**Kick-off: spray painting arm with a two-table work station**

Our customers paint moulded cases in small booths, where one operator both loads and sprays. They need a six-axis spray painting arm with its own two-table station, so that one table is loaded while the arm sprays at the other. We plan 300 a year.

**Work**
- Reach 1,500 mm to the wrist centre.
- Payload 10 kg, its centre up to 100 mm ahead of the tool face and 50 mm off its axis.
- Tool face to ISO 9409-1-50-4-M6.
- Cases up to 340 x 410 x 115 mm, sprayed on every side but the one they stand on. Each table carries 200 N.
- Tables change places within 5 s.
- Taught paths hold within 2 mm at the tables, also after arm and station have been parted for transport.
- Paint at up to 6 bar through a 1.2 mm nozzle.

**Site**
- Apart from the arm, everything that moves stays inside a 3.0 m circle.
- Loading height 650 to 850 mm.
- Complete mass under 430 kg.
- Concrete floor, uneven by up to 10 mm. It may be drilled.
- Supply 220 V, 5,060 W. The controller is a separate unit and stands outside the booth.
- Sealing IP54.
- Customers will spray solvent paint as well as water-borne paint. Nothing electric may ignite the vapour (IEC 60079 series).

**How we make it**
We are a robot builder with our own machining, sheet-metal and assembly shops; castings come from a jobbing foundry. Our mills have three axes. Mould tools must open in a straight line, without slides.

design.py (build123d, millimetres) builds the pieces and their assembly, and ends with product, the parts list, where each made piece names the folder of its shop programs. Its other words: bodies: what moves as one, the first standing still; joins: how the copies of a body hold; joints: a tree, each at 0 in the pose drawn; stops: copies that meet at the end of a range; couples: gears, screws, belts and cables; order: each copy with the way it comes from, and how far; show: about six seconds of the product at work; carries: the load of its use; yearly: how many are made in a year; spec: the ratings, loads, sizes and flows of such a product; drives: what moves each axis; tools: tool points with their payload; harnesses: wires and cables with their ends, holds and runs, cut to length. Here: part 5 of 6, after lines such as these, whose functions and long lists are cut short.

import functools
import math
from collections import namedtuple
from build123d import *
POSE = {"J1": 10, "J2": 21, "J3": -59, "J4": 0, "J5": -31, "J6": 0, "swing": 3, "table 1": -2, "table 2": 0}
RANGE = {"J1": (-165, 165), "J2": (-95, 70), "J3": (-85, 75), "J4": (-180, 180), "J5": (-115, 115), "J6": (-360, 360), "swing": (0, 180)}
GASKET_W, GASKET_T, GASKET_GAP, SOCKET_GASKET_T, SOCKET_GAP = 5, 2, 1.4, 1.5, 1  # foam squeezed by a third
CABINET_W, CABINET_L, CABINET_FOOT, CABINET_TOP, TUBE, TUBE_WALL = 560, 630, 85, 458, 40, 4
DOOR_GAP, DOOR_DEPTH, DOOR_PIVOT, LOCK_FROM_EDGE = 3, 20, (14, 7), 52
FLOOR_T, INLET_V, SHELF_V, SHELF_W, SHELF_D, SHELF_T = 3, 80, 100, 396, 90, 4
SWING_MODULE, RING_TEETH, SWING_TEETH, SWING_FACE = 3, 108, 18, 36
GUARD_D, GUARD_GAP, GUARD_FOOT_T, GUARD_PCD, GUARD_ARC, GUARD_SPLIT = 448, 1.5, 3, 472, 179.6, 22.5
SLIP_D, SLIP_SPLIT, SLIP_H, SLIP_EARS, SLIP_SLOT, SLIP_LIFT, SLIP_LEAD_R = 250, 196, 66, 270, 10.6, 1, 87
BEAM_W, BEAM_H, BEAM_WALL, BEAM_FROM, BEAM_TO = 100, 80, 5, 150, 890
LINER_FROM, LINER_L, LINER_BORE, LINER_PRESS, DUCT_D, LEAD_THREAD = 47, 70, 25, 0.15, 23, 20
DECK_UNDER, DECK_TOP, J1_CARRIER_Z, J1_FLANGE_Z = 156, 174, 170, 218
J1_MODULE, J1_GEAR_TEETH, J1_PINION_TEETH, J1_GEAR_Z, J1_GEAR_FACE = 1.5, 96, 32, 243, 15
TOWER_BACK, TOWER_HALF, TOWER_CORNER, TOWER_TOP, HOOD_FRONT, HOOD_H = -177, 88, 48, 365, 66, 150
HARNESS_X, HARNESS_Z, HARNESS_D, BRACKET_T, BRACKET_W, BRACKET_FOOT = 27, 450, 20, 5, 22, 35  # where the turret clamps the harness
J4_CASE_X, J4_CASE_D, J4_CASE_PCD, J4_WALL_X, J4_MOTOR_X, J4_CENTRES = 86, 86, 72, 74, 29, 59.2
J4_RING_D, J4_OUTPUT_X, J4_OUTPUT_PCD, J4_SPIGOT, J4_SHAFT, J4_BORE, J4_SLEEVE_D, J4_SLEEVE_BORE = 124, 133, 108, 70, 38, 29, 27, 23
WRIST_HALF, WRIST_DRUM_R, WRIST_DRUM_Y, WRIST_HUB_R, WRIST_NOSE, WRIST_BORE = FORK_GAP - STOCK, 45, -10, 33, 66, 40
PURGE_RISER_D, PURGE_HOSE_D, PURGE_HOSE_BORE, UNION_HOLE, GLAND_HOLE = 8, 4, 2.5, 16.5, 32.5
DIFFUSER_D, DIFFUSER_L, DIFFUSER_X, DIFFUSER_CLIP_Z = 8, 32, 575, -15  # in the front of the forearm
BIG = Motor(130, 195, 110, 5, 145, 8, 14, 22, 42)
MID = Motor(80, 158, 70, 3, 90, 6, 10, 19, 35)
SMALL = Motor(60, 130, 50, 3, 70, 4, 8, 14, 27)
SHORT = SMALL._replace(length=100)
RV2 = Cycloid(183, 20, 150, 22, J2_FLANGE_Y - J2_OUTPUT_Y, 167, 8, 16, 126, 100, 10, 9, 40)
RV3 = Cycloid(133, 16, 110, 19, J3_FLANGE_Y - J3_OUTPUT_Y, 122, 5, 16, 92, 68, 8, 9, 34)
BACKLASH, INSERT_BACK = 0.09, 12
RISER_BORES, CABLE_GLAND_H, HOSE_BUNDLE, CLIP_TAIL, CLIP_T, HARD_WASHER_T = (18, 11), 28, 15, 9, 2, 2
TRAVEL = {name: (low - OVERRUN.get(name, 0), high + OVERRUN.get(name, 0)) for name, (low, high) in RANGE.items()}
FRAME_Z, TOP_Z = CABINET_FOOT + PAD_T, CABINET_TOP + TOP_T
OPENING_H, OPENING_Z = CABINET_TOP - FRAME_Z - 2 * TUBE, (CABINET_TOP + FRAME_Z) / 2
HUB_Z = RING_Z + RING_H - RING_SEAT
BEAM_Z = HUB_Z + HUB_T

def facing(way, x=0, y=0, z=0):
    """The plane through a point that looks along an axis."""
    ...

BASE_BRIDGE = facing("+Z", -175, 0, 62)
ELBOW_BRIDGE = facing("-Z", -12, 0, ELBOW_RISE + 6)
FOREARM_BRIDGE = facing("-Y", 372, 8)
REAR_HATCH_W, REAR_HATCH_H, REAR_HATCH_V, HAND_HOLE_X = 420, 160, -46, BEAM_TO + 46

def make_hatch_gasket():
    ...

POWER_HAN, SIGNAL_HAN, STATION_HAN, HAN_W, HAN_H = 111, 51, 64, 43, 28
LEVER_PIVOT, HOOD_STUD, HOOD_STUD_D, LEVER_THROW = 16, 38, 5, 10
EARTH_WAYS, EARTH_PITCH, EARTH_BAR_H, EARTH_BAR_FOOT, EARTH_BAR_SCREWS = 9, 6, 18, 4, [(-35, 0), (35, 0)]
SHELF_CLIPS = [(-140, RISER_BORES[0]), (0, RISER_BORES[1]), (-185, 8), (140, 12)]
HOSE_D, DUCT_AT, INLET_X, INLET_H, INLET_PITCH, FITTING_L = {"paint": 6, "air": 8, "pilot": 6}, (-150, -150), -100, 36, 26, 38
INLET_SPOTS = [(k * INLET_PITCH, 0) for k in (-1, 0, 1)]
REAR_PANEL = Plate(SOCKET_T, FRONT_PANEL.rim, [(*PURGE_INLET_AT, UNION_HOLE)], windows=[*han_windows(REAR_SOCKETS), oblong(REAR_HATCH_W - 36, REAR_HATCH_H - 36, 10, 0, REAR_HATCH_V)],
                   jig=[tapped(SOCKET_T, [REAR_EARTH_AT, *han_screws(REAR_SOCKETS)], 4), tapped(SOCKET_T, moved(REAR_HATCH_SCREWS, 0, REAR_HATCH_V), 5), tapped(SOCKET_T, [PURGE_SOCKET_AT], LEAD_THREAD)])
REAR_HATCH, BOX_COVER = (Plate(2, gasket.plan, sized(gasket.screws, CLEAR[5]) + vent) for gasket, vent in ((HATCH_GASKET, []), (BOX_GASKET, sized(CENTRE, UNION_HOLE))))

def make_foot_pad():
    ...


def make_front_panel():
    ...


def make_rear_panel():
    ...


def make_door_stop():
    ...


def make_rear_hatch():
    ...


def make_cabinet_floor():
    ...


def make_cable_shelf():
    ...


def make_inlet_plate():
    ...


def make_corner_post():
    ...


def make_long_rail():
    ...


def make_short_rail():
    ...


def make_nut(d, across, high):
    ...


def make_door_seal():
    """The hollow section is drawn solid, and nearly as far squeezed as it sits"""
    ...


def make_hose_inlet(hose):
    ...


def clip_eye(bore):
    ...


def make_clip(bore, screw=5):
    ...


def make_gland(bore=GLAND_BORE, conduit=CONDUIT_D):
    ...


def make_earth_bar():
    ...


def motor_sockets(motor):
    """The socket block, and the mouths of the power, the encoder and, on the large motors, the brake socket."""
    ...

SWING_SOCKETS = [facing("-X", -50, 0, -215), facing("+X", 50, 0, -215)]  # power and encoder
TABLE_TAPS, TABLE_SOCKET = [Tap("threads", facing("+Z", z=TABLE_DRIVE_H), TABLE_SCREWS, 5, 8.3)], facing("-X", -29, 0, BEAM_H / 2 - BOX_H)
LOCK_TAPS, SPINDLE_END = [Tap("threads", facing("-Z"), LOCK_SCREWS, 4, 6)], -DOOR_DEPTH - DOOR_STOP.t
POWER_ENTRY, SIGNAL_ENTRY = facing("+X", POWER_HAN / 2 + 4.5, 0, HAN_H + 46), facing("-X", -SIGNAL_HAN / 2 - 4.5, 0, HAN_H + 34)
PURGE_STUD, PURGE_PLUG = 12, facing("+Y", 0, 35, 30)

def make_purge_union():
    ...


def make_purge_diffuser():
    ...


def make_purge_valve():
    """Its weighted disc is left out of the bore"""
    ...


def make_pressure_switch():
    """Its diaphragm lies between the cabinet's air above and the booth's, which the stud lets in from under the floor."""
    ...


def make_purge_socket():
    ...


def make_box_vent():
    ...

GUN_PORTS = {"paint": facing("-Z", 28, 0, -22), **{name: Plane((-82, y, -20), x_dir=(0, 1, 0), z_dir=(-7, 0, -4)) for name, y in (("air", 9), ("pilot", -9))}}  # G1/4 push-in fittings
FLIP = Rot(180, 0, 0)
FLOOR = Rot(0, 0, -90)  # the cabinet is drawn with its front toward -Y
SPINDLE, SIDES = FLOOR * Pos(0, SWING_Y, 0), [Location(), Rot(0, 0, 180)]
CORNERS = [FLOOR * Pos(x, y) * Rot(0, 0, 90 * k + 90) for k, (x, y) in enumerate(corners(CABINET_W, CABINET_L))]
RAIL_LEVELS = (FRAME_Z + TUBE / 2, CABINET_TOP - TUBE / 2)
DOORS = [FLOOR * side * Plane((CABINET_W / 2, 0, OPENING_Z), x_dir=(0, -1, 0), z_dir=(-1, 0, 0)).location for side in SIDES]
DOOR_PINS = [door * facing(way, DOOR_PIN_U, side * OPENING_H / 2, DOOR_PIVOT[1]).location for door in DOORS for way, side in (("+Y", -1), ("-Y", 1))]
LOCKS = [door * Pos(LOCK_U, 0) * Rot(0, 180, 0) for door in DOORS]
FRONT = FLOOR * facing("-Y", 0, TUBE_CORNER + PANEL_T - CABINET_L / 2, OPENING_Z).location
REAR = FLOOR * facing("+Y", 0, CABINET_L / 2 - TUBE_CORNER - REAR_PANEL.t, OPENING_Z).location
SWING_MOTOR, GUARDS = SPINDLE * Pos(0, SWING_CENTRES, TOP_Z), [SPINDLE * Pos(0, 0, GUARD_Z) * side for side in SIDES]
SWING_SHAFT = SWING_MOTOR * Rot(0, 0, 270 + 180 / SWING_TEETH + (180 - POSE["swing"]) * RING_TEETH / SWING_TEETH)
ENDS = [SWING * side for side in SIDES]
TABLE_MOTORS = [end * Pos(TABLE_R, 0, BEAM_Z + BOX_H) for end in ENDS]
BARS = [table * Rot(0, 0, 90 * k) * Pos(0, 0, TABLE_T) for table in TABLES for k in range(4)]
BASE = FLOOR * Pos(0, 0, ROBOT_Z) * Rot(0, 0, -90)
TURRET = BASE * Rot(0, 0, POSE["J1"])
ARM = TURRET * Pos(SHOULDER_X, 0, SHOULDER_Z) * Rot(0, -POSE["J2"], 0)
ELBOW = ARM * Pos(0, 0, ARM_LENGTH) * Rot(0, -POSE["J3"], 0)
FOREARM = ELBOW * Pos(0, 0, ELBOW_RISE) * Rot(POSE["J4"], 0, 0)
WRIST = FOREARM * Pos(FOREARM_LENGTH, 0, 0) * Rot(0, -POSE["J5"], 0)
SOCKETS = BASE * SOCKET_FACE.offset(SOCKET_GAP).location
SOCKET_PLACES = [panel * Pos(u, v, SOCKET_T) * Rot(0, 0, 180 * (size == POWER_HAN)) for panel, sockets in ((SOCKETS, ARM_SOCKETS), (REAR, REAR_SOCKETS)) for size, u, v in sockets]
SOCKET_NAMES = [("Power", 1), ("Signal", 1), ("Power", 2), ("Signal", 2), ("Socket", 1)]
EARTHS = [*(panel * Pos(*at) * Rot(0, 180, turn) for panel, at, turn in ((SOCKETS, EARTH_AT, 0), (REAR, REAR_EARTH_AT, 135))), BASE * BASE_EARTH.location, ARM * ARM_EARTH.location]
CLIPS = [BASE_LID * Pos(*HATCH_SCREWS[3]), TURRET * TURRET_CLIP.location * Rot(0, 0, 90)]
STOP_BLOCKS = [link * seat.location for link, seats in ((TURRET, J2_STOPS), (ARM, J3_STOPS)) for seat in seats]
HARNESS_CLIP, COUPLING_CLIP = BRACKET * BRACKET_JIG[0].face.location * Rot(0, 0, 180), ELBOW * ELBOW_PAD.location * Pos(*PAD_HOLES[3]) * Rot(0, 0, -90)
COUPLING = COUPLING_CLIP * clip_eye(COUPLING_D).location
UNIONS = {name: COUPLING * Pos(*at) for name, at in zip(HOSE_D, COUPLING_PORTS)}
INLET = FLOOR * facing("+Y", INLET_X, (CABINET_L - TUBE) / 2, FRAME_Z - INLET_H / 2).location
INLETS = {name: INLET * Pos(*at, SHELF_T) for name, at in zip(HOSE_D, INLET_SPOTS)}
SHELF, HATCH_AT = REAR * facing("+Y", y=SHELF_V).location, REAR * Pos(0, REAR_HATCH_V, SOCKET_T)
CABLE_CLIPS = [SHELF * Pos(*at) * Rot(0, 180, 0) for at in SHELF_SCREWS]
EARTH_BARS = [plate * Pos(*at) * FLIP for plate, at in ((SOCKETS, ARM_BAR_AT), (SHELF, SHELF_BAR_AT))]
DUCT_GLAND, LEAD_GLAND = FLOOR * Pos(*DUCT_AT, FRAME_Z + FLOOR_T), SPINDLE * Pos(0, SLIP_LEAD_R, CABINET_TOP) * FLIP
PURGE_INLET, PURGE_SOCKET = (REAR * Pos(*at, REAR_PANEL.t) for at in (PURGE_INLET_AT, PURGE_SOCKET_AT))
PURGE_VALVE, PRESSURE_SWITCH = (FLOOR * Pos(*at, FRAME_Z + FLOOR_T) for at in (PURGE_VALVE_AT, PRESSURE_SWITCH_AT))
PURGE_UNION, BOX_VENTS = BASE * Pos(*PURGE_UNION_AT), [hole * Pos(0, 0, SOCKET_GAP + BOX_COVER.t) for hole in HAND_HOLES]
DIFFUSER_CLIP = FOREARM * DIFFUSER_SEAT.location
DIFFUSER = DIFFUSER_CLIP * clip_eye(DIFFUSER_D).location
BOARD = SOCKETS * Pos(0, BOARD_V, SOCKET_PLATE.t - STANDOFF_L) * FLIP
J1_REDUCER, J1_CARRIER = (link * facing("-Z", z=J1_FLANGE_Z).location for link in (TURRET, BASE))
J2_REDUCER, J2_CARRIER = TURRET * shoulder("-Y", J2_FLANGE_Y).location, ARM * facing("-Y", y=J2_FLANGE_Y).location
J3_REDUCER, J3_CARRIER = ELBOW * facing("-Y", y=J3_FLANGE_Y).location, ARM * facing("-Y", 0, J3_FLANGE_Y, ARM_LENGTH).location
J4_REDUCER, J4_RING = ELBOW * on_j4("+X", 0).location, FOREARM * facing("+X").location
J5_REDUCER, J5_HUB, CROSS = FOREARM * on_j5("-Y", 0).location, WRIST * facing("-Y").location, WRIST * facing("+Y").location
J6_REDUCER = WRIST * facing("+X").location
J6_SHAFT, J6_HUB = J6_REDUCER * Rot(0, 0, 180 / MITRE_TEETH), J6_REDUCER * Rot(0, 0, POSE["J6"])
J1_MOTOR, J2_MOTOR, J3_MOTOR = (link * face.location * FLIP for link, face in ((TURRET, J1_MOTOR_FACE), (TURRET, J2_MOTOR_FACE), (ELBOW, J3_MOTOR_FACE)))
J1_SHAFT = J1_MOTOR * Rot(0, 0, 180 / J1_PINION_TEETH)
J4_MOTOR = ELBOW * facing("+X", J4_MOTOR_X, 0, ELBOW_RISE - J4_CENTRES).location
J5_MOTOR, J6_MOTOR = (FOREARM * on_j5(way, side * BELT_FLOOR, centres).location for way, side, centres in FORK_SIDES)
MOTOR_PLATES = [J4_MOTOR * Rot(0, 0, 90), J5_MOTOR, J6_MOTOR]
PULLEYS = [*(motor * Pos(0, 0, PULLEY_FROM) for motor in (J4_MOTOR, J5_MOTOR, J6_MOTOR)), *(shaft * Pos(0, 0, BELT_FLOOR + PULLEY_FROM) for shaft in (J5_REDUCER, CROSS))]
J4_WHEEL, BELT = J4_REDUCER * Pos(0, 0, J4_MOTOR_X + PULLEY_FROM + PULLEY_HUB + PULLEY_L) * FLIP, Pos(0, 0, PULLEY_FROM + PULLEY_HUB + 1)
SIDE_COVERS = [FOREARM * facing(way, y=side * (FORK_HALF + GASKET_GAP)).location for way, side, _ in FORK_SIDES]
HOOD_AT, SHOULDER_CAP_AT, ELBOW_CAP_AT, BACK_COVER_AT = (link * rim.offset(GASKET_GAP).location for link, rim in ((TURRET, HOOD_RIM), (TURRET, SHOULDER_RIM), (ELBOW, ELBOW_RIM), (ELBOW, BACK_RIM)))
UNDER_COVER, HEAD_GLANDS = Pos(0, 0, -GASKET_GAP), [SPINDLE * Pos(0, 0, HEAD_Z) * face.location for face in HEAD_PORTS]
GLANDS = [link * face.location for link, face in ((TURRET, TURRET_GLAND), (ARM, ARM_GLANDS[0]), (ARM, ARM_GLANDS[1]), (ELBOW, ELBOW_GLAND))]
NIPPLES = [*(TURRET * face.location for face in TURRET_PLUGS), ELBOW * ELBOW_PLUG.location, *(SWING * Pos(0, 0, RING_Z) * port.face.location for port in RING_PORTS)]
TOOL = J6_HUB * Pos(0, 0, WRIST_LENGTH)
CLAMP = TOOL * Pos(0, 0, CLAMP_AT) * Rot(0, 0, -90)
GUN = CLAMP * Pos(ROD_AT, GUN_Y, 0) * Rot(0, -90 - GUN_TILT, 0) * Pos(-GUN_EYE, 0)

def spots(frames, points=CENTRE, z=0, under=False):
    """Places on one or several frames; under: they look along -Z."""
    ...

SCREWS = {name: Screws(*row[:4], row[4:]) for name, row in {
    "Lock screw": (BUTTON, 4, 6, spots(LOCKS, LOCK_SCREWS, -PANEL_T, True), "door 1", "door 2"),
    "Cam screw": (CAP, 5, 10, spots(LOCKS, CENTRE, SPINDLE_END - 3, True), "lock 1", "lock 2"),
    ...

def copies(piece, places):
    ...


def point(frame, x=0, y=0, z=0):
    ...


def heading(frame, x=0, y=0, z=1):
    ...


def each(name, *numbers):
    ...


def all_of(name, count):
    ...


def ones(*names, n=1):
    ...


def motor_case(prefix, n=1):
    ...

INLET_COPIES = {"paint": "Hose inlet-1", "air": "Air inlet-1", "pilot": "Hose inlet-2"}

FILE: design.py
SNAPPED = [(f"{kind} lever-{n}", f"{kind} housing-{n}") for kind, n in SOCKET_NAMES]


def hinge(name, on, moves, frame, **words):
    if name in RANGE:
        words["range"] = [end - POSE[name] for end in TRAVEL[name]]
    return {"name": name, "type": "hinge", "on": on, "moves": moves, "at": point(frame), "axis": heading(frame), **words}


DOOR_OPEN = 133
JOINTS = [
    hinge("J1", "station", "turret", TURRET * Pos(0, 0, J1_FLANGE_Z)),
    hinge("J2", "turret", "lower arm", J2_REDUCER),
    hinge("J3", "lower arm", "elbow", J3_REDUCER),
    hinge("J4", "elbow", "forearm", J4_REDUCER * Pos(0, 0, J4_OUTPUT_X)),
    hinge("J5", "forearm", "wrist", J5_REDUCER),
    hinge("J6", "wrist", "tool", TOOL),
    hinge("swing", "station", "beam", SPINDLE * Pos(0, 0, HUB_Z)),
    *(hinge(f"table {k + 1}", "beam", f"table {k + 1}", motor) for k, motor in enumerate(TABLE_MOTORS)),
    *(hinge(name, on, name, frame) for name, on, frame in (
        ("swing shaft", "station", SWING_MOTOR), ("J1 gear", "turret", TURRET * Pos(0, 0, J1_GEAR_Z)), ("J1 rotor", "turret", J1_MOTOR), ("J2 rotor", "turret", J2_MOTOR), ("J3 rotor", "elbow", J3_MOTOR),
        ("J4 input", "elbow", J4_REDUCER * Pos(0, 0, J4_CASE_X)), ("J4 rotor", "elbow", J4_MOTOR), ("J5 input", "forearm", PULLEYS[3]), ("J5 rotor", "forearm", J5_MOTOR),
        ("J6 input", "wrist", J6_REDUCER * Pos(0, 0, WRIST_NOSE)), ("cross shaft", "wrist", CROSS * Pos(0, 0, WRIST_HALF)), ("J6 rotor", "forearm", J6_MOTOR))),
    *(hinge(f"door {n}", "station", f"door {n}", DOOR_PINS[2 * n - 1], range=[0, DOOR_OPEN], after={f"lock {n}": 90}, holds_by="hand") for n in (1, 2)),
    # A lock turns a quarter between its own stops, and its cam is bent to suit the door
    *(hinge(f"lock {n}", f"door {n}", f"lock {n}", LOCKS[n - 1], holds_by=ones("Lock case", "Lock handle", n=n)) for n in (1, 2)),
]
STOPS = [
    *({"joint": joint, "at": end - POSE[joint], "between": [link, stop]} for joint, link, stops in (
        ("J1", "Stop pin-1", each("J1 buffer", 2, 1)), ("J2", "Lower arm-1", each("Stop buffer", 2, 1)), ("J3", "Elbow-1", each("Stop buffer", 4, 3))) for end, stop in zip(TRAVEL[joint], stops)),
    *({"joint": f"door {n}", "at": at, "between": [f"Door-{n}", stop]} for n in (1, 2) for at, stop in ((0, f"Door stop-{n}"), (DOOR_OPEN, f"Corner post-{2 * n - 1}"))),
]
COUPLES = [
    {"follows": "swing shaft", "drive": "swing", "ratio": -RING_TEETH / SWING_TEETH, "between": ones("Swing pinion", "Ring gear")},
    {"follows": "J1 gear", "drive": "J1", "ratio": -32.5, "between": ones("J1 centre gear", "J1 carrier"), "unit": True},
    {"follows": "J1 rotor", "drive": "J1 gear", "ratio": J1_GEAR_TEETH / J1_PINION_TEETH, "between": ones("J1 pinion", "J1 centre gear")},
    {"follows": "J2 rotor", "drive": "J2", "ratio": 121, "between": ones("J2 input gear", "J2 carrier"), "unit": True},
    {"follows": "J3 rotor", "drive": "J3", "ratio": -81, "between": ones("J3 input gear", "J3 carrier"), "unit": True},
    *({"follows": f"{joint} input", "drive": joint, "ratio": ratio, "between": ones(f"{joint} input", f"{joint} output"), "unit": True} for joint, ratio in (("J4", -50), ("J5", -80), ("J6", -80))),
    {"follows": "cross shaft", "drive": "J6 input", "ratio": -1, "between": all_of("Mitre gear", 2)},
    {"follows": "J4 rotor", "drive": "J4 input", "between": ["Pulley-1", "J4 pulley-1"], "belt": "J4 belt-1"},
    {"follows": "J5 rotor", "drive": "J5 input", "between": ["Pulley-2", "Driven pulley-1"], "belt": "J5 belt-1"},
    # The J6 motor also makes one turn for each turn of J5
    {"follows": "J6 rotor", "drive": "cross shaft", "between": ["Pulley-3", "Driven pulley-2"], "belt": "J6 belt-1"},
]
# Rated and peak torque are the lesser of the reducer's own and motor x ratio x efficiency.
DRIVES = [
    *({"joint": joint, "by": ones(f"{prefix} stator", f"{prefix} rotor", n=n), "rated": rated, "peak": peak, "speed": speed, "brake": True, **({"with": "J5"} if joint == "J6" else {})} for joint, prefix, n, rated, peak, speed in (
        ("J1", "Big", 1, 460, 1200, 190), ("J2", "Big", 2, 600, 1500, 173), ("J3", "J3", 1, 205, 610, 223), ("J4", "J4", 1, 51, 127, 250), ("J5", "Wrist", 1, 29, 56, 270), ("J6", "Wrist", 2, 10, 30, 336))),
    {"joint": "swing", "by": ones("Swing motor", "Swing shaft"), "rated": 450, "peak": 900, "speed": 75, "brake": True},
    *({"joint": f"table {n}", "by": ones("Table motor", "Table output", n=n), "rated": 14, "peak": 36, "speed": 300, "brake": False} for n in (1, 2)),
]


# ================================================================ order of assembly
# The flanges of reducers, geared motors, trunnion, column, its head, foot plate, base and guards get flange sealant, as do the heads of the bolts that cross the purged room's wall, and the hub lids a bead of silicone; neither is drawn
def put(names, frame=FLOOR, travel=100, way=(0, 0, 1)):
    return {"put": [names] if isinstance(names, str) else names, "from": heading(frame, *way), "travel": travel}


def drive(name, *numbers):
    row = SCREWS[name]
    numbers = numbers or range(1, len(row.places) + 1)
    return put(each(name, *numbers), row.places[numbers[0] - 1], row.length + 2)


def led(names, frame, *moves):
    """A way in round corners, given from the place outward."""
    return {"put": names, "path": [point(Rot(*frame.orientation), *move) for move in moves]}


def aside(name, steps, *how):
    """A group that is built on the bench and then put on."""
    return [{"group": name, "steps": steps}, put("@" + name, *how)]


def whole_motor(prefix, n=1):
    return put([*motor_case(prefix, n), f"{prefix} rotor-{n}"])


def geared_motor(joint, prefix, n, key, frame):
    steps = [whole_motor(prefix, n), put(f"Key-{key}", frame, 10, ACROSS), put(f"{joint} input gear-1", frame, 50), drive(f"{joint} gear screw")]
    return [*aside(f"{joint} motor", steps, frame, 260, BACK), drive(f"{joint} motor screw")]


def belted_motor(joint, prefix, n, k, travel):
    frame = MOTOR_PLATES[k - 1]
    steps = [whole_motor(prefix, n), put(f"Motor plate-{k}", frame, 40), drive("Small motor screw", *range(4 * k - 3, 4 * k + 1)), put(f"Pulley key-{k}", PULLEYS[k - 1], 10, ACROSS), put(f"Pulley-{k}", frame, 30), drive("Pulley screw", k)]
    return [*aside(f"{joint} motor", steps, frame, abs(travel), (0, 0, travel)), {"put": [f"{joint} belt-1"], "in_place": "wound"}, drive("Motor plate screw", 2 * k - 1, 2 * k)]


def socket_steps(n):
    kind, copy = SOCKET_NAMES[n - 1]
    return [put(ones(f"{kind} housing", f"{kind} insert", n=copy), SOCKET_PLACES[n - 1], 30), drive("Socket screw", *range(4 * n - 3, 4 * n + 1))]


def stop_steps(joint, first):
    blocks = {n: aside(f"stop {n}", [put(f"Stop block-{n}"), put(f"Stop buffer-{n}", STOP_BLOCKS[n - 1], 20)], STOP_BLOCKS[n - 1], 20) for n in (first, first + 1)}
    return [step for k in (0, 1) for step in (*blocks[first + k], drive(f"{joint} stop screw", 2 * k + 1, 2 * k + 2))]


def by_door(names, rise):
    """A way into the cabinet through a doorway."""
    return led(names, FLOOR, (0, 0, rise), (CABINET_W, 0, 0))


def by_hatch(copy, place, *moves):
    """A way into the cabinet through the rear hatch, beside the swing motor."""
    here = (FLOOR.inverse() * place).position + sum(map(Vector, moves), Vector())
    return led([copy], FLOOR, *moves, (math.copysign(120, here.X) - here.X, 0, 0), (0, 0, OPENING_Z - REAR_HATCH_V - here.Z), (0, CABINET_L, 0))


def door_steps(n):
    side, cam = (-1) ** (n + 1), LOCKS[n - 1] * Pos(0, 0, SPINDLE_END)
    lock = [put(f"Door-{n}"), put(ones("Lock case", "Lock handle", n=n), LOCKS[n - 1], 40), drive("Lock screw", 2 * n - 1, 2 * n)]
    pins = [by_hatch(f"Door pin-{k}", DOOR_PINS[k - 1], (0, 0, rise), (0, 60 * side, 0)) for k, rise in ((2 * n - 1, 60), (2 * n, -60))]
    return [put(f"Door seal-{n}", LOCKS[n - 1], 40), put(f"Door washer-{n}", travel=10), *aside(f"door {n}", lock, LOCKS[n - 1], 60), *pins, *(by_hatch(copy, cam) for copy in ones("Lock cam", "Cam screw", n=n))]


def beaded(*names):
    return {"put": list(names), "in_place": "poured"}


def table_steps(n):
    end, bars = ENDS[n - 1], range(4 * n - 3, 4 * n + 1)
    box = [put(f"Box floor-{n}"), put(f"Box wall-{2 * n - 1}", end, 60, (0, 1, 0)), put(f"Box wall-{2 * n}", end, 60, (0, -1, 0)), put(f"Box top-{n}")]
    cover = [put(f"Box cover-{n}"), put(f"Box vent-{n}", travel=20, way=BACK), put(f"Inlet nut-{n + 5}", travel=20)]
    return [put(f"Nut plate-{n}", end, 100, ACROSS), *aside(f"end box {n}", box, end, 120, ACROSS), drive("Box screw", *bars), beaded(f"Box bead-{n}"), drive("Box earth screw", 2 * n - 1, 2 * n), put(ones("Table motor", "Table output", n=n), travel=160), drive("Table motor screw", *bars),
            *(put(names, travel=20, way=BACK) for names in (f"Box gasket-{n}", each("Gasket spacer", *(16 + k for k in bars)))), *aside(f"box cover {n}", cover, FLOOR, 20, BACK), drive("Box cover screw", *bars),
            put(f"Work plate-{n}"), drive("Table screw", *range(6 * n - 5, 6 * n + 1)), put(each("Bar spacer", *bars)),
            *[put("Workpiece-1", travel=30)] * (n == 1), *(put(f"Slotted bar-{k}", BARS[k - 1], 140, ACROSS) for k in bars), drive("Bar screw", *range(16 * n - 15, 16 * n + 1))]


BACK, ACROSS = (0, 0, -1), (1, 0, 0)
STATION_STEPS = [
    put("Corner post-1"), put(each("Long rail", 1, 2), way=ACROSS), put("Corner post-2", way=ACROSS), put(each("Short rail", 1, 2), way=(0, 1, 0)), put("Corner post-3", way=(0, 1, 0)),
    put(each("Long rail", 3, 4), way=(-1, 0, 0)), put("Corner post-4", way=(-1, 0, 0)), put(each("Short rail", 3, 4), way=(0, -1, 0)), put(all_of("Foot pad", 4), travel=40, way=BACK),
    put("Cabinet floor-1", travel=400), put("Inlet plate-1", travel=30, way=BACK), put("Door stop-1", LOCKS[0]), put("Door stop-2", LOCKS[1]),
    *aside("rear panel", [put("Rear panel-1"), put("Cable shelf-1", REAR, 30, BACK)], REAR, 120), put("Front panel-1", way=(0, -1, 0)), put("Top plate-1"),
    put(all_of("Foot nut", 4), travel=30, way=BACK), put(all_of("Levelling foot", 4), travel=70, way=BACK), *socket_steps(3), *socket_steps(4), *socket_steps(5),
    *(step for n, corner in enumerate(CORNERS, 1) for step in (
        *aside(f"anchor {n}", [put(f"Floor anchor-{n}"), put(f"Anchor nut-{n}", travel=60)], FLOOR, 50, BACK),
        *(led([copy], corner, (0, 0, 160), (60, 60, 0), (-300, 0, 0) if n % 2 == 0 else (0, -300, 0)) for copy in (f"Anchor washer-{n}", f"Anchor nut-{n + 4}")))),
    *(led([copy], REAR, (0, 0, -15), (0, -100, 0), (0, 0, 100)) for copy in ones("Earth lock washer", "Earth screw", n=2)),
    *(led(names, REAR, (0, -120, 0), (0, 0, -150), (CABINET_W, 0, 0)) for names in (ones("Power clamp", "Signal clamp", "Motor clamp", "Cable clip"), all_of("Shelf screw", 4), ["Earth bar-2"], each("Earth bar screw", 3, 4))),
    by_door(["Duct gland-1"], 150), put("Gland nut-1", travel=20, way=BACK), put(list(INLET_COPIES.values()), INLET, 40), put(all_of("Inlet nut", 3), INLET, 30, BACK), drive("Top plate screw"),
    put(ones("Purge inlet", "Purge socket"), REAR, 30), led(["Inlet nut-4"], REAR, (0, 0, -100), (CABINET_W, 0, 0)),
    by_door(ones("Purge valve", "Pressure switch"), 150), put(["Gland nut-2", "Inlet nut-5"], travel=20, way=BACK),
    *aside("foot plate", [
        put("Foot plate-1"), *aside("swing drive", [put(ones("Swing motor", "Swing shaft")), put("Swing key-1", SWING_SHAFT, 10, ACROSS), put("Swing pinion-1"), put("End washer-1"), drive("Pinion screw", 1)], FLOOR, 100, BACK),
        *(led(each("Swing motor screw", *pair), FLOOR, (0, 0, -30), (x, 0, 0), (0, 0, -350)) for pair, x in (((1, 2), 60), ((3, 4), -60)))], FLOOR, 300),
    put("Column bush-1"), put(ones("Slewing ring", "Ring gear")), by_door(all_of("Ring bolt", 8), -150), *(put(f"Grease nipple-{n}", NIPPLES[n - 1], 15) for n in (4, 5)),
    put("Column-1"), by_door(all_of("Column bolt", 8), -150), by_door(["Lead gland-1"], -150),
    *aside("drum", [put("Swing hub-1"), put("Drum-1")], FLOOR, 200), drive("Hub bolt"),
    *(step for n in (1, 2) for step in aside(f"guard {n}", [put(f"Guard foot-{n}"), put(f"Gear guard-{n}"), put(f"Guard seal-{n}")], GUARDS[n - 1] * Rot(0, 0, GUARD_SPLIT), 250, (0, 1, 0))), drive("Guard screw"),
    put(ones("Slip ring stator", "Slip ring rotor")), drive("Slip ring screw"), drive("Slip ring set screw"),
    put(all_of("Beam", 2)), *(put(f"Clamp plate-{n}", ENDS[n - 1], 760, ACROSS) for n in (1, 2)), drive("Beam bolt"), beaded(*all_of("Drum bead", 2)), *table_steps(1), *table_steps(2),
    put(all_of("Lid post", 4)), put("Drum seal-1"), put(all_of("Drum lid", 2)), drive("Drum lid screw"), put("Column head-1"),
    *(put(liner, place, 100) for liner, place in zip(all_of("Port liner", 3), HEAD_GLANDS)), *(put(gland, place, 20) for gland, place in zip(ones("Power gland", "Signal gland", "Hose gland"), HEAD_GLANDS)),
    put("Robot plate-1"), put("Purge union-1", travel=30), drive("Head bolt"), put(all_of("Base dowel", 2)), *door_steps(1), *door_steps(2),
]
TURRET_STEPS = [put("Turret-1"), put(all_of("J1 buffer", 2), J1_REDUCER, 30), drive("Eye plug"), put(ones("J1 case", "J1 carrier", "J1 centre gear"), J1_REDUCER), drive("J1 case screw")]

ELBOW_STEPS = [
    put("Elbow-1"), put(ones("J3 case", "J3 carrier"), J3_REDUCER), drive("J3 case screw"), *geared_motor("J3", "J3", 1, 3, J3_MOTOR),
    *aside("J4 reducer", [put(ones("J4 case", "J4 input", "J4 output")), put("J4 pulley-1", J4_WHEEL, 30), drive("J4 pulley screw")], J4_REDUCER), drive("J4 case screw"),
    *belted_motor("J4", "J4", 1, 1, -240), put("Conduit gland-4", GLANDS[3], 20), put("Grease nipple-3", NIPPLES[2], 15),
]
TRUNNION_STEPS = [
    put("Cross shaft-1"), put(ones("Shaft inner ring", "Shaft outer ring", n=2), CROSS, 50, BACK), put("Bearing spacer-1", CROSS, 50, BACK),
    *aside("journal", [put("Trunnion-1"), put(ones("Support inner ring", "Support outer ring"), CROSS, 30, BACK)], CROSS, 50, BACK), put(ones("Shaft inner ring", "Shaft outer ring"), CROSS, 25, BACK),
    put("Mitre key-1", CROSS, 10, ACROSS), put("Mitre gear-1", CROSS, 25, BACK), drive("Mitre screw", 1), put("Pulley key-5", CROSS, 10, ACROSS), put("Driven pulley-2", CROSS, 30), drive("Pulley screw", 5),
]
FOREARM_STEPS = [
    put("Forearm-1"), put("Wrist body-1", FOREARM, 130, ACROSS),
    *aside("J5 reducer", [put(ones("J5 case", "J5 input", "J5 output")), put("Pulley key-4", J5_REDUCER, 10, ACROSS), put("Driven pulley-1", J5_REDUCER, 30), drive("Pulley screw", 4)], J5_REDUCER, 60), drive("J5 case screw"), drive("J5 output screw"),
    *aside("diffuser", [put("Diffuser clip-1"), put("Purge diffuser-1", DIFFUSER, DIFFUSER_L, BACK)], DIFFUSER_CLIP, 30), drive("Diffuser clip screw"),
    *aside("trunnion", TRUNNION_STEPS, CROSS, 80), drive("Trunnion screw"),
    *aside("J6 reducer", [put(ones("J6 case", "J6 input", "J6 output")), put("Mitre key-2", J6_SHAFT, 10, ACROSS), put("Mitre gear-2", J6_REDUCER, 25, BACK), drive("Mitre screw", 2)], J6_REDUCER, 80), drive("J6 case screw"),
    *aside("tool flange", [put("Tool flange-1"), put("Tool dowel-1", TOOL, 15)], TOOL, 20), drive("Flange screw"), put("Grease plug-1", WRIST, 15), put("J4 O-ring-1", J4_RING, 20, BACK),
]
ARM_STEPS = [
    *aside("base", [put("Base-1"), drive("Deck plug"), put("Stop pin-1", travel=30), put("Earth lock washer-3", EARTHS[2], 30), drive("Earth screw", 3), put("J1 O-ring-1"), put("J1 sleeve-1", travel=150), *aside("turret", TURRET_STEPS, FLOOR, 150), drive("J1 carrier screw")]),
    led(each("Anchor bolt", 1, 2), BASE, (0, 0, 50), (300, 0, 0)), put(each("Anchor bolt", 3, 4), travel=300),
    put("J1 seal-1", travel=120), put("Harness bracket-1"), drive("Bracket screw"), put("Harness clip-1", HARNESS_CLIP, 20), drive("Harness clip screw"), drive("Outlet plug"), put("Hose clip-2", CLIPS[1], 20), drive("Clip screw", 2),
    *aside("J1 motor", [whole_motor("Big"), put("Key-1", J1_SHAFT, 10, ACROSS), put("J1 pinion-1", J1_MOTOR, 50), put("End washer-2", J1_MOTOR, 10), drive("Pinion screw", 2)], FLOOR, 160), drive("J1 motor screw"),
    put(ones("J2 case", "J2 carrier"), J2_REDUCER), drive("J2 case screw"), *geared_motor("J2", "Big", 2, 2, J2_MOTOR),
    put("Lower arm-1", J2_REDUCER), put(all_of("J2 washer", RV2.out_count), J2_REDUCER), drive("J2 carrier screw"), *stop_steps("J2", 1), put("Earth lock washer-4", EARTHS[3], 30), drive("Earth screw", 4),
    *(put(f"Conduit gland-{n}", GLANDS[n - 1], 20) for n in (1, 2, 3)), *(put(f"Grease nipple-{n}", NIPPLES[n - 1], 15) for n in (1, 2)),
    *aside("elbow", ELBOW_STEPS, J3_REDUCER, 60, BACK), put(all_of("J3 washer", RV3.out_count), J3_REDUCER), drive("J3 carrier screw"), *stop_steps("J3", 3), drive("Pad screw"),
    put("Coupling clip-1", COUPLING_CLIP, 30), put("Hose coupling-1", COUPLING, 40), drive("Coupling clip screw"),
    put("J4 sleeve-1", J4_RING, 120), *aside("forearm", FOREARM_STEPS, J4_RING, 40),
    *(led(each(name, *half), J4_RING, (0, 0, 22), (x, 0, 0)) for name in ("Forearm washer", "Forearm screw") for half, x in (((3, 4, 5, 6), -300), ((1, 2, 7, 8), 300))),
    *belted_motor("J6", "Wrist", 2, 3, 140), *belted_motor("J5", "Wrist", 1, 2, 140),
    put("Socket gasket-1", SOCKETS, 20), put(all_of("Gasket spacer", 4), SOCKETS, 20),
    *aside("socket plate", [put("Socket plate-1"), put(all_of("Standoff", 4), SOCKETS, 20), *socket_steps(1), *socket_steps(2), put("Earth lock washer-1", BOARD, 10), drive("Earth screw", 1),
                            put("Earth bar-1", BOARD, 30), drive("Earth bar screw", 1, 2), put("Encoder board-1", BOARD, 30), drive("Board screw")], SOCKETS, 45), drive("Socket plate screw"),
    put("Lid gasket-1", travel=20), put(each("Gasket spacer", 5, 6, 7, 8), travel=20), led(["Base lid-1"], BASE, (0, 0, 10), (-250, 0, 0)), drive("Base lid screw"), put("Hose clip-1", travel=20), drive("Clip screw", 1),
    put(ones("Power hood", "Signal hood"), SOCKETS, 40), *(put(f"{kind} lever-{n}", place, LEVER_THROW + HAN_W // 2, (0, -1, 0)) for (kind, n), place in zip(SOCKET_NAMES, SOCKET_PLACES)),
    put("Shoulder gasket-1", SHOULDER_CAP_AT), put("Shoulder cap-1", J2_MOTOR, 100, BACK), drive("Shoulder cap screw"),
    drive("Hub plug"), put(ones("J2 hub lid", "J3 hub lid"), J2_REDUCER, 60), drive("Hub lid screw"),
    put("Elbow gasket-1", ELBOW_CAP_AT, 50), put("Elbow cap-1", ELBOW_CAP_AT, 50), drive("Elbow cap screw"), put("Back gasket-1", BACK_COVER_AT), put("Back cover-1", BACK_COVER_AT), drive("Back cover screw"),
    *(put(f"Side gasket-{n}", SIDE_COVERS[n - 1], 25) for n in (1, 2)), put("Side cover-1", SIDE_COVERS[0], 25), drive("Side cover screw", *range(1, 7)), put("Side cover-2", SIDE_COVERS[1], 25), drive("Side cover screw", *range(7, 13)),
    *aside("gun post", [put("Post foot-1"), put("Gun post-1", TOOL, 20)], TOOL, 20), drive("Post screw"), put("Cross clamp-1", TOOL, 50), drive("Clamp screw", 1),
    put("Gun rod-1", CLAMP, 40, (0, 1, 0)), drive("Clamp screw", 2), put("Spray gun-1", CLAMP, 60, (0, 1, 0)), drive("Clamp screw", 3),
    put("Hood gasket-1", travel=150), put("Motor hood-1", travel=150), put(all_of("Hood screw", 4), travel=HOOD_H + 60),
    *(put(names, REAR, 20) for names in ("Hatch gasket-1", each("Gasket spacer", *range(9, 17)), "Rear hatch-1")), drive("Hatch screw"),
]

# ================================================================ wiring and hoses
# The controller stands apart, and its four cables end at the cabinet's rear panel. It fuses every rail; its stop circuit cuts the drives, drops every brake and vents the pilot air.
# The beam sweeps all round the column, so all supplies come up inside it and leave by the glands in its head. The two risers are threaded downward with their contacts crimped, and these are then pushed into the rear inlets.
# The hoses cross cabinet and column in one liquid-tight conduit, which is sealed into its port and drains under the floor. From the head on, they stay outside the arm.
# Purge air goes by hose from the rear panel to the forearm. It flows back round the wires through J4, both conduits, J1 and the column, and leaves by the valve in the cabinet's floor and the vents of the end boxes.
# The pressure switch and the valve's flow switch lie at the end of that way, and are the two channels of an interlock. The controller stands outside the booth. It switches its rails on only after both have
# been closed for 30 minutes; if either opens, it cuts every rail but theirs and vents the pilot air. Only they and the encoders' cell, behind 100 ohms and a diode, are live without the purge.
# Earth runs only over the inlets' leading PE contacts, and is shared out at a bar behind each power inlet.
# The screens of both risers and of the swing motor's cable are clamped all round on the shelf, whose seats are kept bare, and every screen also passes its inlet on a contact.
# Rail                         source                 goes to
# 220 V 3~, 7.5 A (22 A peak)  servo drives 1 and 2   J1 and J2 motors, AWG16, arm harness
# 220 V 3~, 5 A (15 A peak)    servo drive 3          J3 motor, AWG16, arm harness
# 220 V 3~, 2.6 A and 1.5 A    servo drives 4 to 6    J4 to J6 motors, AWG22, arm harness
# 24 V DC, 3 A                 brake relay board      six brakes, AWG24, arm harness
# 5 V DC, 0.1 A, and RS-485    servo drives 1 to 6    each its own encoder, on a pair of its own, through riser, link and board
# 3.6 V DC, 0.3 mA             cell on the board      the encoders' turn counters
# 220 V 3~ 4 A, 24 V, 5 V      servo drive 7          swing motor and brake by the power inlet, its encoder by the station inlet
# 3.6 V DC                     cell on servo drive 7  the swing encoder's turn counter
# 48 V DC, 2 x 2.5 A, and CAN  controller             both table motors, each on its own feed, through the slip ring
# 8 V DC, 8 mA, Ex ia          two switch barriers    pressure switch and flow switch, by blue cables and a socket of their own
# Paint and air at 6 bar       pump and valves        the gun; pilot air opens its needle
# Clean air, 4 bar, 65 Nl/min  filter and regulator   the purge inlet; the thin hose in the arm harness sets the flow
def encoder_nets(axis):
    return [f"+5V_{axis}", "0V", f"SD{axis}+", f"SD{axis}-", "VBAT", "0V", "SCREEN"]


def power_nets(axis):
    return [f"U{axis}", f"V{axis}", f"W{axis}", "PE", f"BRAKE{axis}+", f"BRAKE{axis}-"]


LINK_NETS = [net for axis in range(1, 7) for net in encoder_nets(axis)[:4]] + ["SCREEN"]
LINK_PINS = [*map(str, range(1, len(LINK_NETS))), "PE"]
POWER_COLOURS, SIGNAL_COLOURS = ("red", "white", "black", "green-yellow", "brown", "blue"), ("red", "black", "blue", "violet", "orange", "brown", "screen")
LINK_CORES = [(net, "screen" if net == "SCREEN" else SIGNAL_COLOURS[k % 2 + 2 * ("SD" in net)], 0.3 if "V" in net else 0.01) for k, net in enumerate(LINK_NETS)]
TABLE_CORES = (("SCREEN", "screen", 0), ("+48V_1", "red", 2.5), ("48V return", "black", 2.5), ("CAN H", "white", 0.05), ("CAN L", "blue", 0.05))  # M12 pins 1 to 5 after CiA 303-1; table 2 ends the bus
TABLE_2_FEED = ("+48V_2", "6")  # over a ring of its own, so that either table can be cut alone
AXES = {  # brake housing, place, motor, wire, amps, brake amps
    1: ("Big brake-1", J1_MOTOR, BIG, "AWG16", 7.5, 0.8), 2: ("Big brake-2", J2_MOTOR, BIG, "AWG16", 7.5, 0.8), 3: ("J3 brake-1", J3_MOTOR, MID, "AWG16", 5, 0.5),
    4: ("J4 brake-1", J4_MOTOR, SMALL, "AWG22", 2.6, 0.3), 5: ("Wrist brake-1", J5_MOTOR, SHORT, "AWG22", 1.5, 0.3), 6: ("Wrist brake-2", J6_MOTOR, SHORT, "AWG22", 1.5, 0.3),
}
MAIN_AXES = (1, 2, 3)
# The power inlet's pins in turn, as (axis, core): the phases of the main axes take the nine of 40 A. The swing motor's follow, and the last two carry screens.
POWER_PINS = sorted(((axis, k) for axis in AXES for k in (0, 1, 2, 4, 5)), key=lambda pin: not (pin[0] in MAIN_AXES and pin[1] < 3))
SWING_CORES = [(net, colour, 0.5 if "BRAKE" in net else 4 * (k < 3)) for k, (net, colour) in enumerate(zip([*power_nets(7), "SCREEN"], [*POWER_COLOURS, "screen"]))]
SWING_FEEDS = ("inlet.31", "inlet.32", "inlet.33", "bar.2", "inlet.34", "inlet.35", "inlet.41")


def power_wire(start, axis, k):
    *_, size, amps, brake = AXES[axis]
    end = f"b{axis}.{k - 3}" if axis in MAIN_AXES and k > 3 else f"m{axis}.{k + 1}"
    return [power_nets(axis)[k], start, end, f"{'AWG24' if k > 3 else size} flex {POWER_COLOURS[k]}", brake if k > 3 else amps * (k < 3)]


def power_core(pin, axis, k):
    net, *_, amps = power_wire(pin, axis, k)
    return [net, str(pin), str(pin), POWER_COLOURS[k] + " 1.5 mm2" * (axis in MAIN_AXES and k < 4), amps]


def plug(copy, by, frame, **words):
    return {"on": copy, "by": by, "at": point(frame), "out": heading(frame), "row": heading(frame, *ACROSS), **words}


def han_plug(n, frame, drawn, **words):
    kind, copy = SOCKET_NAMES[n - 1]
    contacts = (24 if kind == "Signal" else 42) + 1  # with PE
    return plug(f"{kind} housing-{copy}", f"heavy-duty {contacts}", SOCKET_PLACES[n - 1] * frame, drawn=f"{kind} {drawn}-{copy}", amps=10, keyed="by the size of its housing", **words)


def socket_back(n):
    return han_plug(n, Pos(0, 0, -INSERT_BACK) * FLIP, "insert", fitted_in_place=True)


def earth_lug(n):
    seat = EARTHS[n - 1]
    return {"on": f"Earth screw-{n}", "by": "ring M4", "at": point(seat, z=1), "out": heading(seat, 0, 1, 0), "row": heading(seat)}


def earth_bar(n):
    return plug(f"Earth bar-{n}", "spring", EARTH_BARS[n - 1] * Pos(0, 0, EARTH_BAR_H), pitch=EARTH_PITCH, mm2=4)


def clipped(copy, place, bore):
    return hold(place * clip_eye(bore).location, (0, 0, 0), (0, 0, 1), by=copy)


def shelf_hold(n, copy):
    return clipped(copy, CABLE_CLIPS[n - 1], SHELF_CLIPS[n - 1][1])


def hold(frame, at, along, **words):
    return {"at": point(frame, *at), "along": heading(frame, *along), **words}


def way(frame, *points):
    return [point(frame, *at) for at in points]


def tied(*via):
    return {"via": list(via), "cover": "ties"}


def motor_plugs(axis):
    copy, frame, motor = AXES[axis][:3]
    kinds = ("Mega-Fit 2x2" if axis in MAIN_AXES else "Micro-Fit 2x3", "JST PHD 2x4", "Micro-Fit 2x1")  # Mega-Fit contacts of 23 A
    return {f"{name}{axis}": plug(copy, by, frame * mouth.location, keyed="by the length of its branch") for name, by, mouth in zip("meb", kinds, motor_sockets(motor)[1])}


ARM_HARNESS = {
    "name": "Arm", "after": "Forearm screw-1",
    "ends": {"power": socket_back(1), **{ref: {"board": "Encoder board-1", "ref": ref, "keyed": "by its label"} for ref in ("J2", "J3")}, **{name: end for axis in AXES for name, end in motor_plugs(axis).items()},
             "bar": earth_bar(1), "earth": earth_lug(1), "base earth": earth_lug(3), "arm earth": earth_lug(4),
             "purge": plug("Purge union-1", "fitting", PURGE_UNION * Pos(0, 0, FITTING_L / 2)), "diffuser": plug("Purge diffuser-1", "fitting", DIFFUSER * FLIP * Pos(0, 0, DIFFUSER_L / 2))},
    "holds": {
        "fan": hold(SOCKETS, (0, 36, -72), (0, 0, 1)),
        "base": hold(BASE * BASE_BRIDGE.location, (0, 0, 13), (1, 0, 0), tie="Base-1"),
        "turret": clipped("Harness clip-1", HARNESS_CLIP, HARNESS_D),
        **{f"gland {k + 1}": hold(gland, (0, 0, 22), (0, 0, 1), by=f"Conduit gland-{k + 1}") for k, gland in enumerate(GLANDS)},
        "elbow": hold(ELBOW * ELBOW_BRIDGE.location, (0, 0, 5.5), ACROSS, tie="Elbow-1"),
        "forearm": hold(FOREARM * FOREARM_BRIDGE.location, (0, 0, 5.5), ACROSS, tie="Forearm-1"),
    },
    "runs": [
        # Through J1 the wires lie loose and greased, without a cover, so that each takes up the twist by itself.
        ["base", 600, *way(BASE, (-125, 0, 62), (-62, 0, 26), (-6, 0, 75), (0, 0, 160), (3, 0, 285)), "turret"],
        ["power", 67, "fan"], tied("fan", 120, "base"), ["power", 135, *way(SOCKETS, (40, 50, -45)), "earth"], ["bar", 58, "fan"], ["bar", 130, *way(SOCKETS, (-42, 40, -52)), "base earth"],
        tied("J2", 290, "base"), tied("J3", 290, "base"),
        *(["turret", length, *way(TURRET, (22, 28, 492), (22, 58, 455), (24, 36, 425)), end] for end, length in (("m1", 200), ("e1", 230), ("b1", 215))),
        *(tied("turret", 430, *way(TURRET, (26, 30, 492), (24, 64, 440), (24, 62, 365), (70, 56, 320), (122, 55, 352), (134, 92, 368)), end) for end in ("m2", "e2", "b2")),
        tied("turret", 325, *way(TURRET, (22, -34, 496), (16, -66, 450), (24, -56, 350)), "gland 1"),
        {"via": ["gland 1", 825, *way(TURRET, (10, -205, 315), (-90, -235, 320), (-200, -220, 420), (-150, -200, 530)), "gland 2"], "cover": "conduit 22"},
        {"via": ["gland 2", 490, *way(ARM, (-10, -184, 230), (0, -165, 470)), "gland 3"], "cover": "sleeve"},
        ["gland 2", 210, *way(ARM, (-35, -180, 150), (-18, -155, 95)), "arm earth"],
        {"via": ["gland 3", 501, *way(ARM, (-10, -335, 585)), *way(ELBOW, (-15, -250, 120)), "gland 4"], "cover": "conduit 22"},
        *(["gland 4", 135, end] for end in ("m4", "e4")),
        *(tied("gland 4", 262, *way(ELBOW, (5, -20, 133), (0, 39, 122), (-7, 42, 80)), end) for end in ("m3", "e3", "b3")),
        ["gland 4", 200, *way(ELBOW, (-30, -60, 152), (-68, -34, 160), (-45, -2, 152)), "elbow"],
        ["elbow", 420, *way(FOREARM, (40, 0, 0), (140, 0, 0)), "forearm"],
        *(["forearm", 95, end] for end in ("m5", "e5")),
        *(["forearm", 170, *way(FOREARM, (445, -18, -36)), end] for end in ("m6", "e6")),
        ["purge", 435, *way(BASE, (55, 35, 55), (-10, 85, 55), (-130, 50, 60), (-215, 35, 75)), "base"], ["forearm", 220, *way(FOREARM, (440, -28, -37), (495, -36, -37)), "diffuser"],
    ],
    "wires": [["PE", "power.PE", "bar.1", "4 mm2 flex green-yellow"], ["PE", "power.PE2", "earth.1", "AWG16 flex green-yellow"],
              *(["PE", f"bar.{k}", f"{lug}.1", "AWG16 flex green-yellow"] for k, lug in ((8, "arm earth"), (9, "base earth"))),
              *(power_wire(f"bar.{axis + 1}", axis, 3) for axis in AXES), *(power_wire(f"power.{n + 1}", *pin) for n, pin in enumerate(POWER_PINS))],
    "cables": [{"kind": "6x0.08 screened twisted-pair robot cable", "from": "J2" if axis < 4 else "J3", "to": f"e{axis}",
                "cores": [[net, str((axis - 1) % 3 * 7 + k + 1), str(k + 1), SIGNAL_COLOURS[k], 0.1 if k < 2 else 0.01] for k, net in enumerate(encoder_nets(axis))]} for axis in AXES]
    + [{"kind": f"blue PU hose {PURGE_HOSE_D}x{PURGE_HOSE_BORE}", "d": PURGE_HOSE_D, "from": "purge", "to": "diffuser"}],
}
ENCODER_LINK = {
    "name": "Encoder link", "after": "Board screw-1",
    "ends": {"signal": socket_back(2), "J1": {"board": "Encoder board-1", "ref": "J1"}},
    "runs": [{"via": ["signal", 105, *way(SOCKETS, (0, -20, -48)), "J1"], "cover": "twisted"}],
    "wires": [[net, f"signal.{LINK_PINS[k]}", f"J1.{k + 1}", f"AWG26 flex {colour.replace('screen', 'grey')}", amps] for k, (net, colour, amps) in enumerate(LINK_CORES)],
}
STATION_HARNESS = {
    "name": "Station", "after": "Slip ring set screw-1",
    "ends": {"socket": socket_back(5), "earth": earth_lug(2), "rings": plug("Slip ring stator-1", "lead", SPINDLE * Pos(0, SLIP_LEAD_R, BEAM_Z + 1) * FLIP),
             "e7": plug("Swing motor-1", "M12 8", SWING_MOTOR * SWING_SOCKETS[1].location, fitted_in_place=True)},
    "holds": {"shelf": shelf_hold(4, "Cable clip-1"), "top": hold(LEAD_GLAND, (0, 0, 14), (0, 0, 1), by="Lead gland-1")},
    "runs": [["socket", 74, "shelf"], ["shelf", 220, *way(FLOOR, (165, 170, 192), (175, 150, 240)), "e7"], ["shelf", 430, *way(FLOOR, (110, 120, 195), (20, 60, 300)), "top", 121, "rings"], ["socket", 130, *way(REAR, (115, 45, -40)), "earth"]],
    "wires": [["PE", "socket.PE", "earth.1", "AWG16 flex green-yellow"]],
    "cables": [
        {"kind": "6x0.14 screened twisted-pair cable", "from": "socket", "to": "e7", "cores": [[net, str(k + 31), str(k + 1), SIGNAL_COLOURS[k], 0.1] for k, net in enumerate(encoder_nets(7))]},
        {"kind": "5x0.75 screened twisted-pair CAN and power cable", "d": 7, "from": "socket", "to": "rings",
         "cores": [*([net, str(k + 1), str(k + 1), colour, amps if net == "+48V_1" else 2 * amps] for k, (net, colour, amps) in enumerate(TABLE_CORES)), [*TABLE_2_FEED, "6", "brown", 2.5]]},
    ],
}
TABLE_LEADS = [{
    "name": f"Table {n}", "after": f"Table motor-{n}",
    "ends": {"rings": plug("Slip ring rotor-1", "lead", end * facing("+X", SLIP_D / 2, 0, BEAM_Z + BEAM_H / 2).location), "motor": plug(f"Table motor-{n}", "M12 5", motor * TABLE_SOCKET.location, amps=4)},
    "runs": [["rings", 790, "motor"]],
    "cables": [{"kind": "4x0.5 screened twisted-pair CAN and power cable", "from": "rings", "to": "motor", "cores": [[*(TABLE_2_FEED if (n, k) == (2, 1) else (net, str(k + 1))), str(k + 1), colour, amps] for k, (net, colour, amps) in enumerate(TABLE_CORES)]}],
} for n, end, motor in zip((1, 2), ENDS, TABLE_MOTORS)]


def head_hold(n, gland):
    return hold(HEAD_GLANDS[n - 1], (0, 0, 14), (0, 0, 1), by=gland)


POWER_RISER = {
    "name": "Power riser", "after": "Power hood-1",
    "ends": {"inlet": socket_back(3), "hood": han_plug(1, POWER_ENTRY.offset(CABLE_GLAND_H).location, "hood"), "bar": earth_bar(2),
             "strip": {"by": "strip", **hold(CABLE_CLIPS[2] * clip_eye(SHELF_CLIPS[2][1]).location, (0, 0, -20), (0, 0, 1))},
             "m7": plug("Swing motor-1", "M17 7", SWING_MOTOR * SWING_SOCKETS[0].location, fitted_in_place=True)},
    "holds": {"shelf": shelf_hold(1, "Power clamp-1"), "fork": hold(FLOOR, (-172, 270, 191), (-1, -1, -0.3)), "motor clamp": shelf_hold(3, "Motor clamp-1"), "head": head_hold(1, "Power gland-1")},
    "runs": [["inlet", 72.5, "shelf", 825, *way(SPINDLE, (-112, 120, 212), (-52, 45, 305), (12, -12, 470), (23, -23, 565), (10, -10, 630), (-20, 20, 670)), "head", 540, *way(BASE, (-190, -215, -35), (-320, -275, 15), (-405, -200, 62)), "hood"],
             ["inlet", 47, "fork", 30, "strip", 20, "motor clamp", 165, *way(FLOOR, (-187, 185, 195), (-160, 160, 240)), "m7"], ["fork", 160, *way(FLOOR, (-140, 268, 228), (-75, 272, 228)), "bar"]],
    "wires": [["PE", "inlet.PE2", "bar.1", "2.5 mm2 flex green-yellow"],
              *([net, feed, f"strip.{k + 1}", f"0.75 mm2 {colour.replace('screen', 'grey')}", amps] for k, (feed, (net, colour, amps)) in enumerate(zip(SWING_FEEDS, SWING_CORES)))],
    "cables": [{"kind": "31x0.5 screened hybrid motor cable", "d": RISER_BORES[0], "from": "inlet", "to": "hood",
                "cores": [*(power_core(n + 1, *pin) for n, pin in enumerate(POWER_PINS)), ["PE", "PE", "PE", "green-yellow 4 mm2", 0], ["SCREEN", "42", "42", "screen", 0]]},
               {"kind": "6x0.75 screened cable", "from": "strip", "to": "m7", "cores": [[net, str(k + 1), pin, colour, amps] for k, (pin, (net, colour, amps)) in enumerate(zip((*"123", "PE", *"456"), SWING_CORES))]}],
}
ENCODER_RISER = {
    "name": "Encoder riser", "after": "Signal hood-1",
    "ends": {"inlet": socket_back(4), "hood": han_plug(2, SIGNAL_ENTRY.offset(CABLE_GLAND_H).location, "hood")},
    "holds": {"shelf": shelf_hold(2, "Signal clamp-1"), "head": head_hold(2, "Signal gland-1")},
    "runs": [["inlet", 73.5, "shelf", 778, *way(SPINDLE, (0, 150, 190), (16, 56, 290), (24, 8, 460), (26, -2, 600), (14, 20, 655), (2, 55, 675)), "head", 480, *way(BASE, (-230, -25, -28), (-300, -125, 40), (-365, -150, 112)), "hood"]],
    "cables": [{"kind": "24x0.25 screened twisted-pair cable", "d": RISER_BORES[1], "from": "inlet", "to": "hood", "cores": [[net, pin, pin, colour, amps] for pin, (net, colour, amps) in zip(LINK_PINS, LINK_CORES)]}],
}
PURGE_RISER = {
    "name": "Purge riser", "after": "Purge union-1",
    "ends": {end: plug(copy, "fitting", place * FLIP * Pos(0, 0, FITTING_L / 2)) for end, copy, place in (("inlet", "Purge inlet-1", PURGE_INLET), ("union", "Purge union-1", PURGE_UNION))},
    "runs": [["inlet", 860, *way(SPINDLE, (205, 120, 220), (90, -10, 300), (2, -30, 460)), "union"]],
    "cables": [{"kind": f"blue PU hose {PURGE_RISER_D}x{PURGE_RISER_D - 2}", "d": PURGE_RISER_D, "from": "inlet", "to": "union"}],
}
PURGE_SWITCHES = {"pressure": ("Pressure switch-1", PRESSURE_SWITCH), "flow": ("Purge valve-1", PURGE_VALVE)}
PURGE_INTERLOCK = {
    "name": "Purge interlock", "after": "Gland nut-2",
    "ends": {"socket": plug("Purge socket-1", "solder", PURGE_SOCKET * FLIP * Pos(0, 0, PURGE_STUD), pitch=3),
             **{name: plug(copy, "M8 3", place * PURGE_PLUG.location, keyed="by the length of its branch") for name, (copy, place) in PURGE_SWITCHES.items()}},
    "runs": [["socket", 120, "pressure"], ["socket", 150, "flow"]],
    "cables": [{"kind": "2x0.25 blue cable for Ex ia circuits", "from": "socket", "to": name,
                "cores": [[f"{name.upper()}{sign}", str(2 * n + k + 1), pin, colour, 0.01] for k, (sign, pin, colour) in enumerate((("+", "1", "brown"), ("-", "3", "blue")))]} for n, name in enumerate(PURGE_SWITCHES)],
}


def hose(name, start, end):
    d = HOSE_D[name]
    return {"kind": f"white {'antistatic PTFE' if name == 'paint' else 'PU'} hose {d}x{d - 2}", "d": d, "from": start, "to": end}

HOSES = {
    "name": "Hoses", "after": "Clamp screw-3",
    "ends": {f"{name} {end}": plug(copy, "fitting", place * FLIP * Pos(0, 0, FITTING_L / 2)) for name in HOSE_D for end, copy, place in (("inlet", INLET_COPIES[name], INLETS[name]), ("union", "Hose coupling-1", UNIONS[name]))},
    "holds": {
        "floor": hold(DUCT_GLAND, (0, 0, 22), (0, 0, 1), by="Duct gland-1"),
        "port": hold(HEAD_GLANDS[2], (0, 0, -25), (0, 0, 1)),
        "head": head_hold(3, "Hose gland-1"),
        **{name: clipped(f"Hose clip-{k + 1}", CLIPS[k], HOSE_BUNDLE) for k, name in enumerate(("lid", "turret"))},
        "eye": hold(TURRET, (-20, -146, 312), (0.3, -0.5, -1), tie="Turret-1"),
        "arm low": hold(ARM, (-112, -215, 165), (1, -0.2, 0.9), tie="Conduit gland-2"),
        "arm high": hold(ARM, (-26, -249, 530), (0, -1, 0.6), tie="Conduit gland-3"),
        "elbow": hold(ELBOW, (-31, -127, 145), (0, 1, 0.6), tie="Conduit gland-4"),
    },
    "runs": [*([f"{name} inlet", 525, *way(FLOOR, (-125, 60, 50), (-146, -95, 22)), "floor"] for name in HOSE_D),
             {"via": ["floor", 700, *way(SPINDLE, (-90, -75, 280), (-19, -17, 460), (-20, -22, 600), (-55, 0, 679)), "port"], "cover": "conduit 17"},
             ["port", 39, "head", 555, *way(BASE, (0, -225, -5), (-120, -215, 90), (-265, -150, 195)), "lid"],
             ["lid", 800, *way(BASE, (-300, 80, 225), (-370, 150, 290), (-420, 30, 340), (-330, -110, 345)), "turret"],
             ["turret", 135, *way(TURRET, (-50, -120, 348)), "eye"], ["eye", 900, *way(TURRET, (0, -190, 210), (30, -280, 240), (10, -310, 370), (-150, -270, 500)), "arm low"],
             ["arm low", 425, *way(ARM, (-62, -240, 250), (-45, -243, 470)), "arm high"], ["arm high", 491, *way(ARM, (-35, -330, 590)), *way(ELBOW, (-45, -235, 95)), "elbow"],
             *(["elbow", 185, *way(ELBOW, (-45, -106, 200), (-55, -66, 248)), f"{name} union"] for name in HOSE_D)],
    "cables": [hose(name, f"{name} inlet", f"{name} union") for name in HOSE_D],
}
# The stretch that the wrist wears is renewed by itself, from the coupling on the elbow.
WRIST_HOSES = [{
    "name": f"Wrist {name}", "after": "Clamp screw-3",
    "ends": {"union": plug("Hose coupling-1", "fitting", UNIONS[name] * Pos(0, 0, FITTING_L / 2)), "gun": plug("Spray gun-1", "fitting", GUN * GUN_PORTS[name].location)},
    "runs": [["union", length, *way(FOREARM, (140, -85, 70), (250, -90, -60), (450, 60, -190)), *way(GUN, (-230, 50, -90), *loop), "gun"]],
    "cables": [hose(name, "union", "gun")],
} for name, length, loop in (("air", 1250, ()), ("pilot", 1250, ()), ("paint", 1350, [(-30, 0, -130)]))]

if __name__ == "__main__":
    assembly = Compound(children=[
        *copies(make_foot_pad(), spots(CORNERS, z=CABINET_FOOT)),  # Foot pad
        *copies(make_corner_post(), [corner * Pos(TUBE / 2, TUBE / 2, FRAME_Z) * Rot(0, -90, 0) for corner in CORNERS]),  # Corner post
        *copies(make_long_rail(), [FLOOR * side * Pos((CABINET_W - TUBE) / 2, 0, z) * Rot(0, 0, -90) for side in SIDES for z in RAIL_LEVELS]),  # Long rail
        *copies(make_short_rail(), [FLOOR * side * Pos(0, (CABINET_L - TUBE) / 2, z) for side in SIDES for z in RAIL_LEVELS]),  # Short rail
        FRONT * make_front_panel(),  # Front panel-1
        REAR * make_rear_panel(),  # Rear panel-1
        *copies(make_door_stop(), spots(DOORS, z=DOOR_DEPTH)),  # Door stop
        *copies(make_door_seal(), spots(DOORS, z=DOOR_DEPTH, under=True)),  # Door seal
        FLOOR * Pos(0, 0, FRAME_Z) * make_cabinet_floor(),  # Cabinet floor-1
        HATCH_AT * make_hatch_gasket(),  # Hatch gasket-1
        HATCH_AT * Pos(0, 0, SOCKET_GAP) * make_rear_hatch(),  # Rear hatch-1
        SHELF * make_cable_shelf(),  # Cable shelf-1
        CABLE_CLIPS[0] * make_clip(SHELF_CLIPS[0][1]),  # Power clamp-1
        CABLE_CLIPS[1] * make_clip(SHELF_CLIPS[1][1]),  # Signal clamp-1
        CABLE_CLIPS[2] * make_clip(SHELF_CLIPS[2][1]),  # Motor clamp-1
        CABLE_CLIPS[3] * make_clip(SHELF_CLIPS[3][1]),  # Cable clip-1
        *copies(make_earth_bar(), EARTH_BARS),  # Earth bar
        INLET * make_inlet_plate(),  # Inlet plate-1
        *copies(make_hose_inlet(HOSE_D["paint"]), (INLETS["paint"], INLETS["pilot"])),  # Hose inlet
        INLETS["air"] * make_hose_inlet(HOSE_D["air"]),  # Air inlet-1
        *copies(make_nut(16, 20, 5), spots(INLET, INLET_SPOTS, under=True) + spots(PURGE_INLET, z=-REAR_PANEL.t, under=True) + spots(PRESSURE_SWITCH, z=-FLOOR_T, under=True) + spots(BOX_VENTS, z=-BOX_COVER.t, under=True)),  # Inlet nut
        PURGE_INLET * make_hose_inlet(PURGE_RISER_D),  # Purge inlet-1
        PURGE_UNION * make_purge_union(),  # Purge union-1
        DIFFUSER * make_purge_diffuser(),  # Purge diffuser-1
        DIFFUSER_CLIP * make_clip(DIFFUSER_D),  # Diffuser clip-1
        PURGE_VALVE * make_purge_valve(),  # Purge valve-1
        PRESSURE_SWITCH * make_pressure_switch(),  # Pressure switch-1
        PURGE_SOCKET * make_purge_socket(),  # Purge socket-1
        *copies(make_box_vent(), BOX_VENTS),  # Box vent
        DUCT_GLAND * make_gland(HOSE_BUNDLE + 2, DUCT_D),  # Duct gland-1
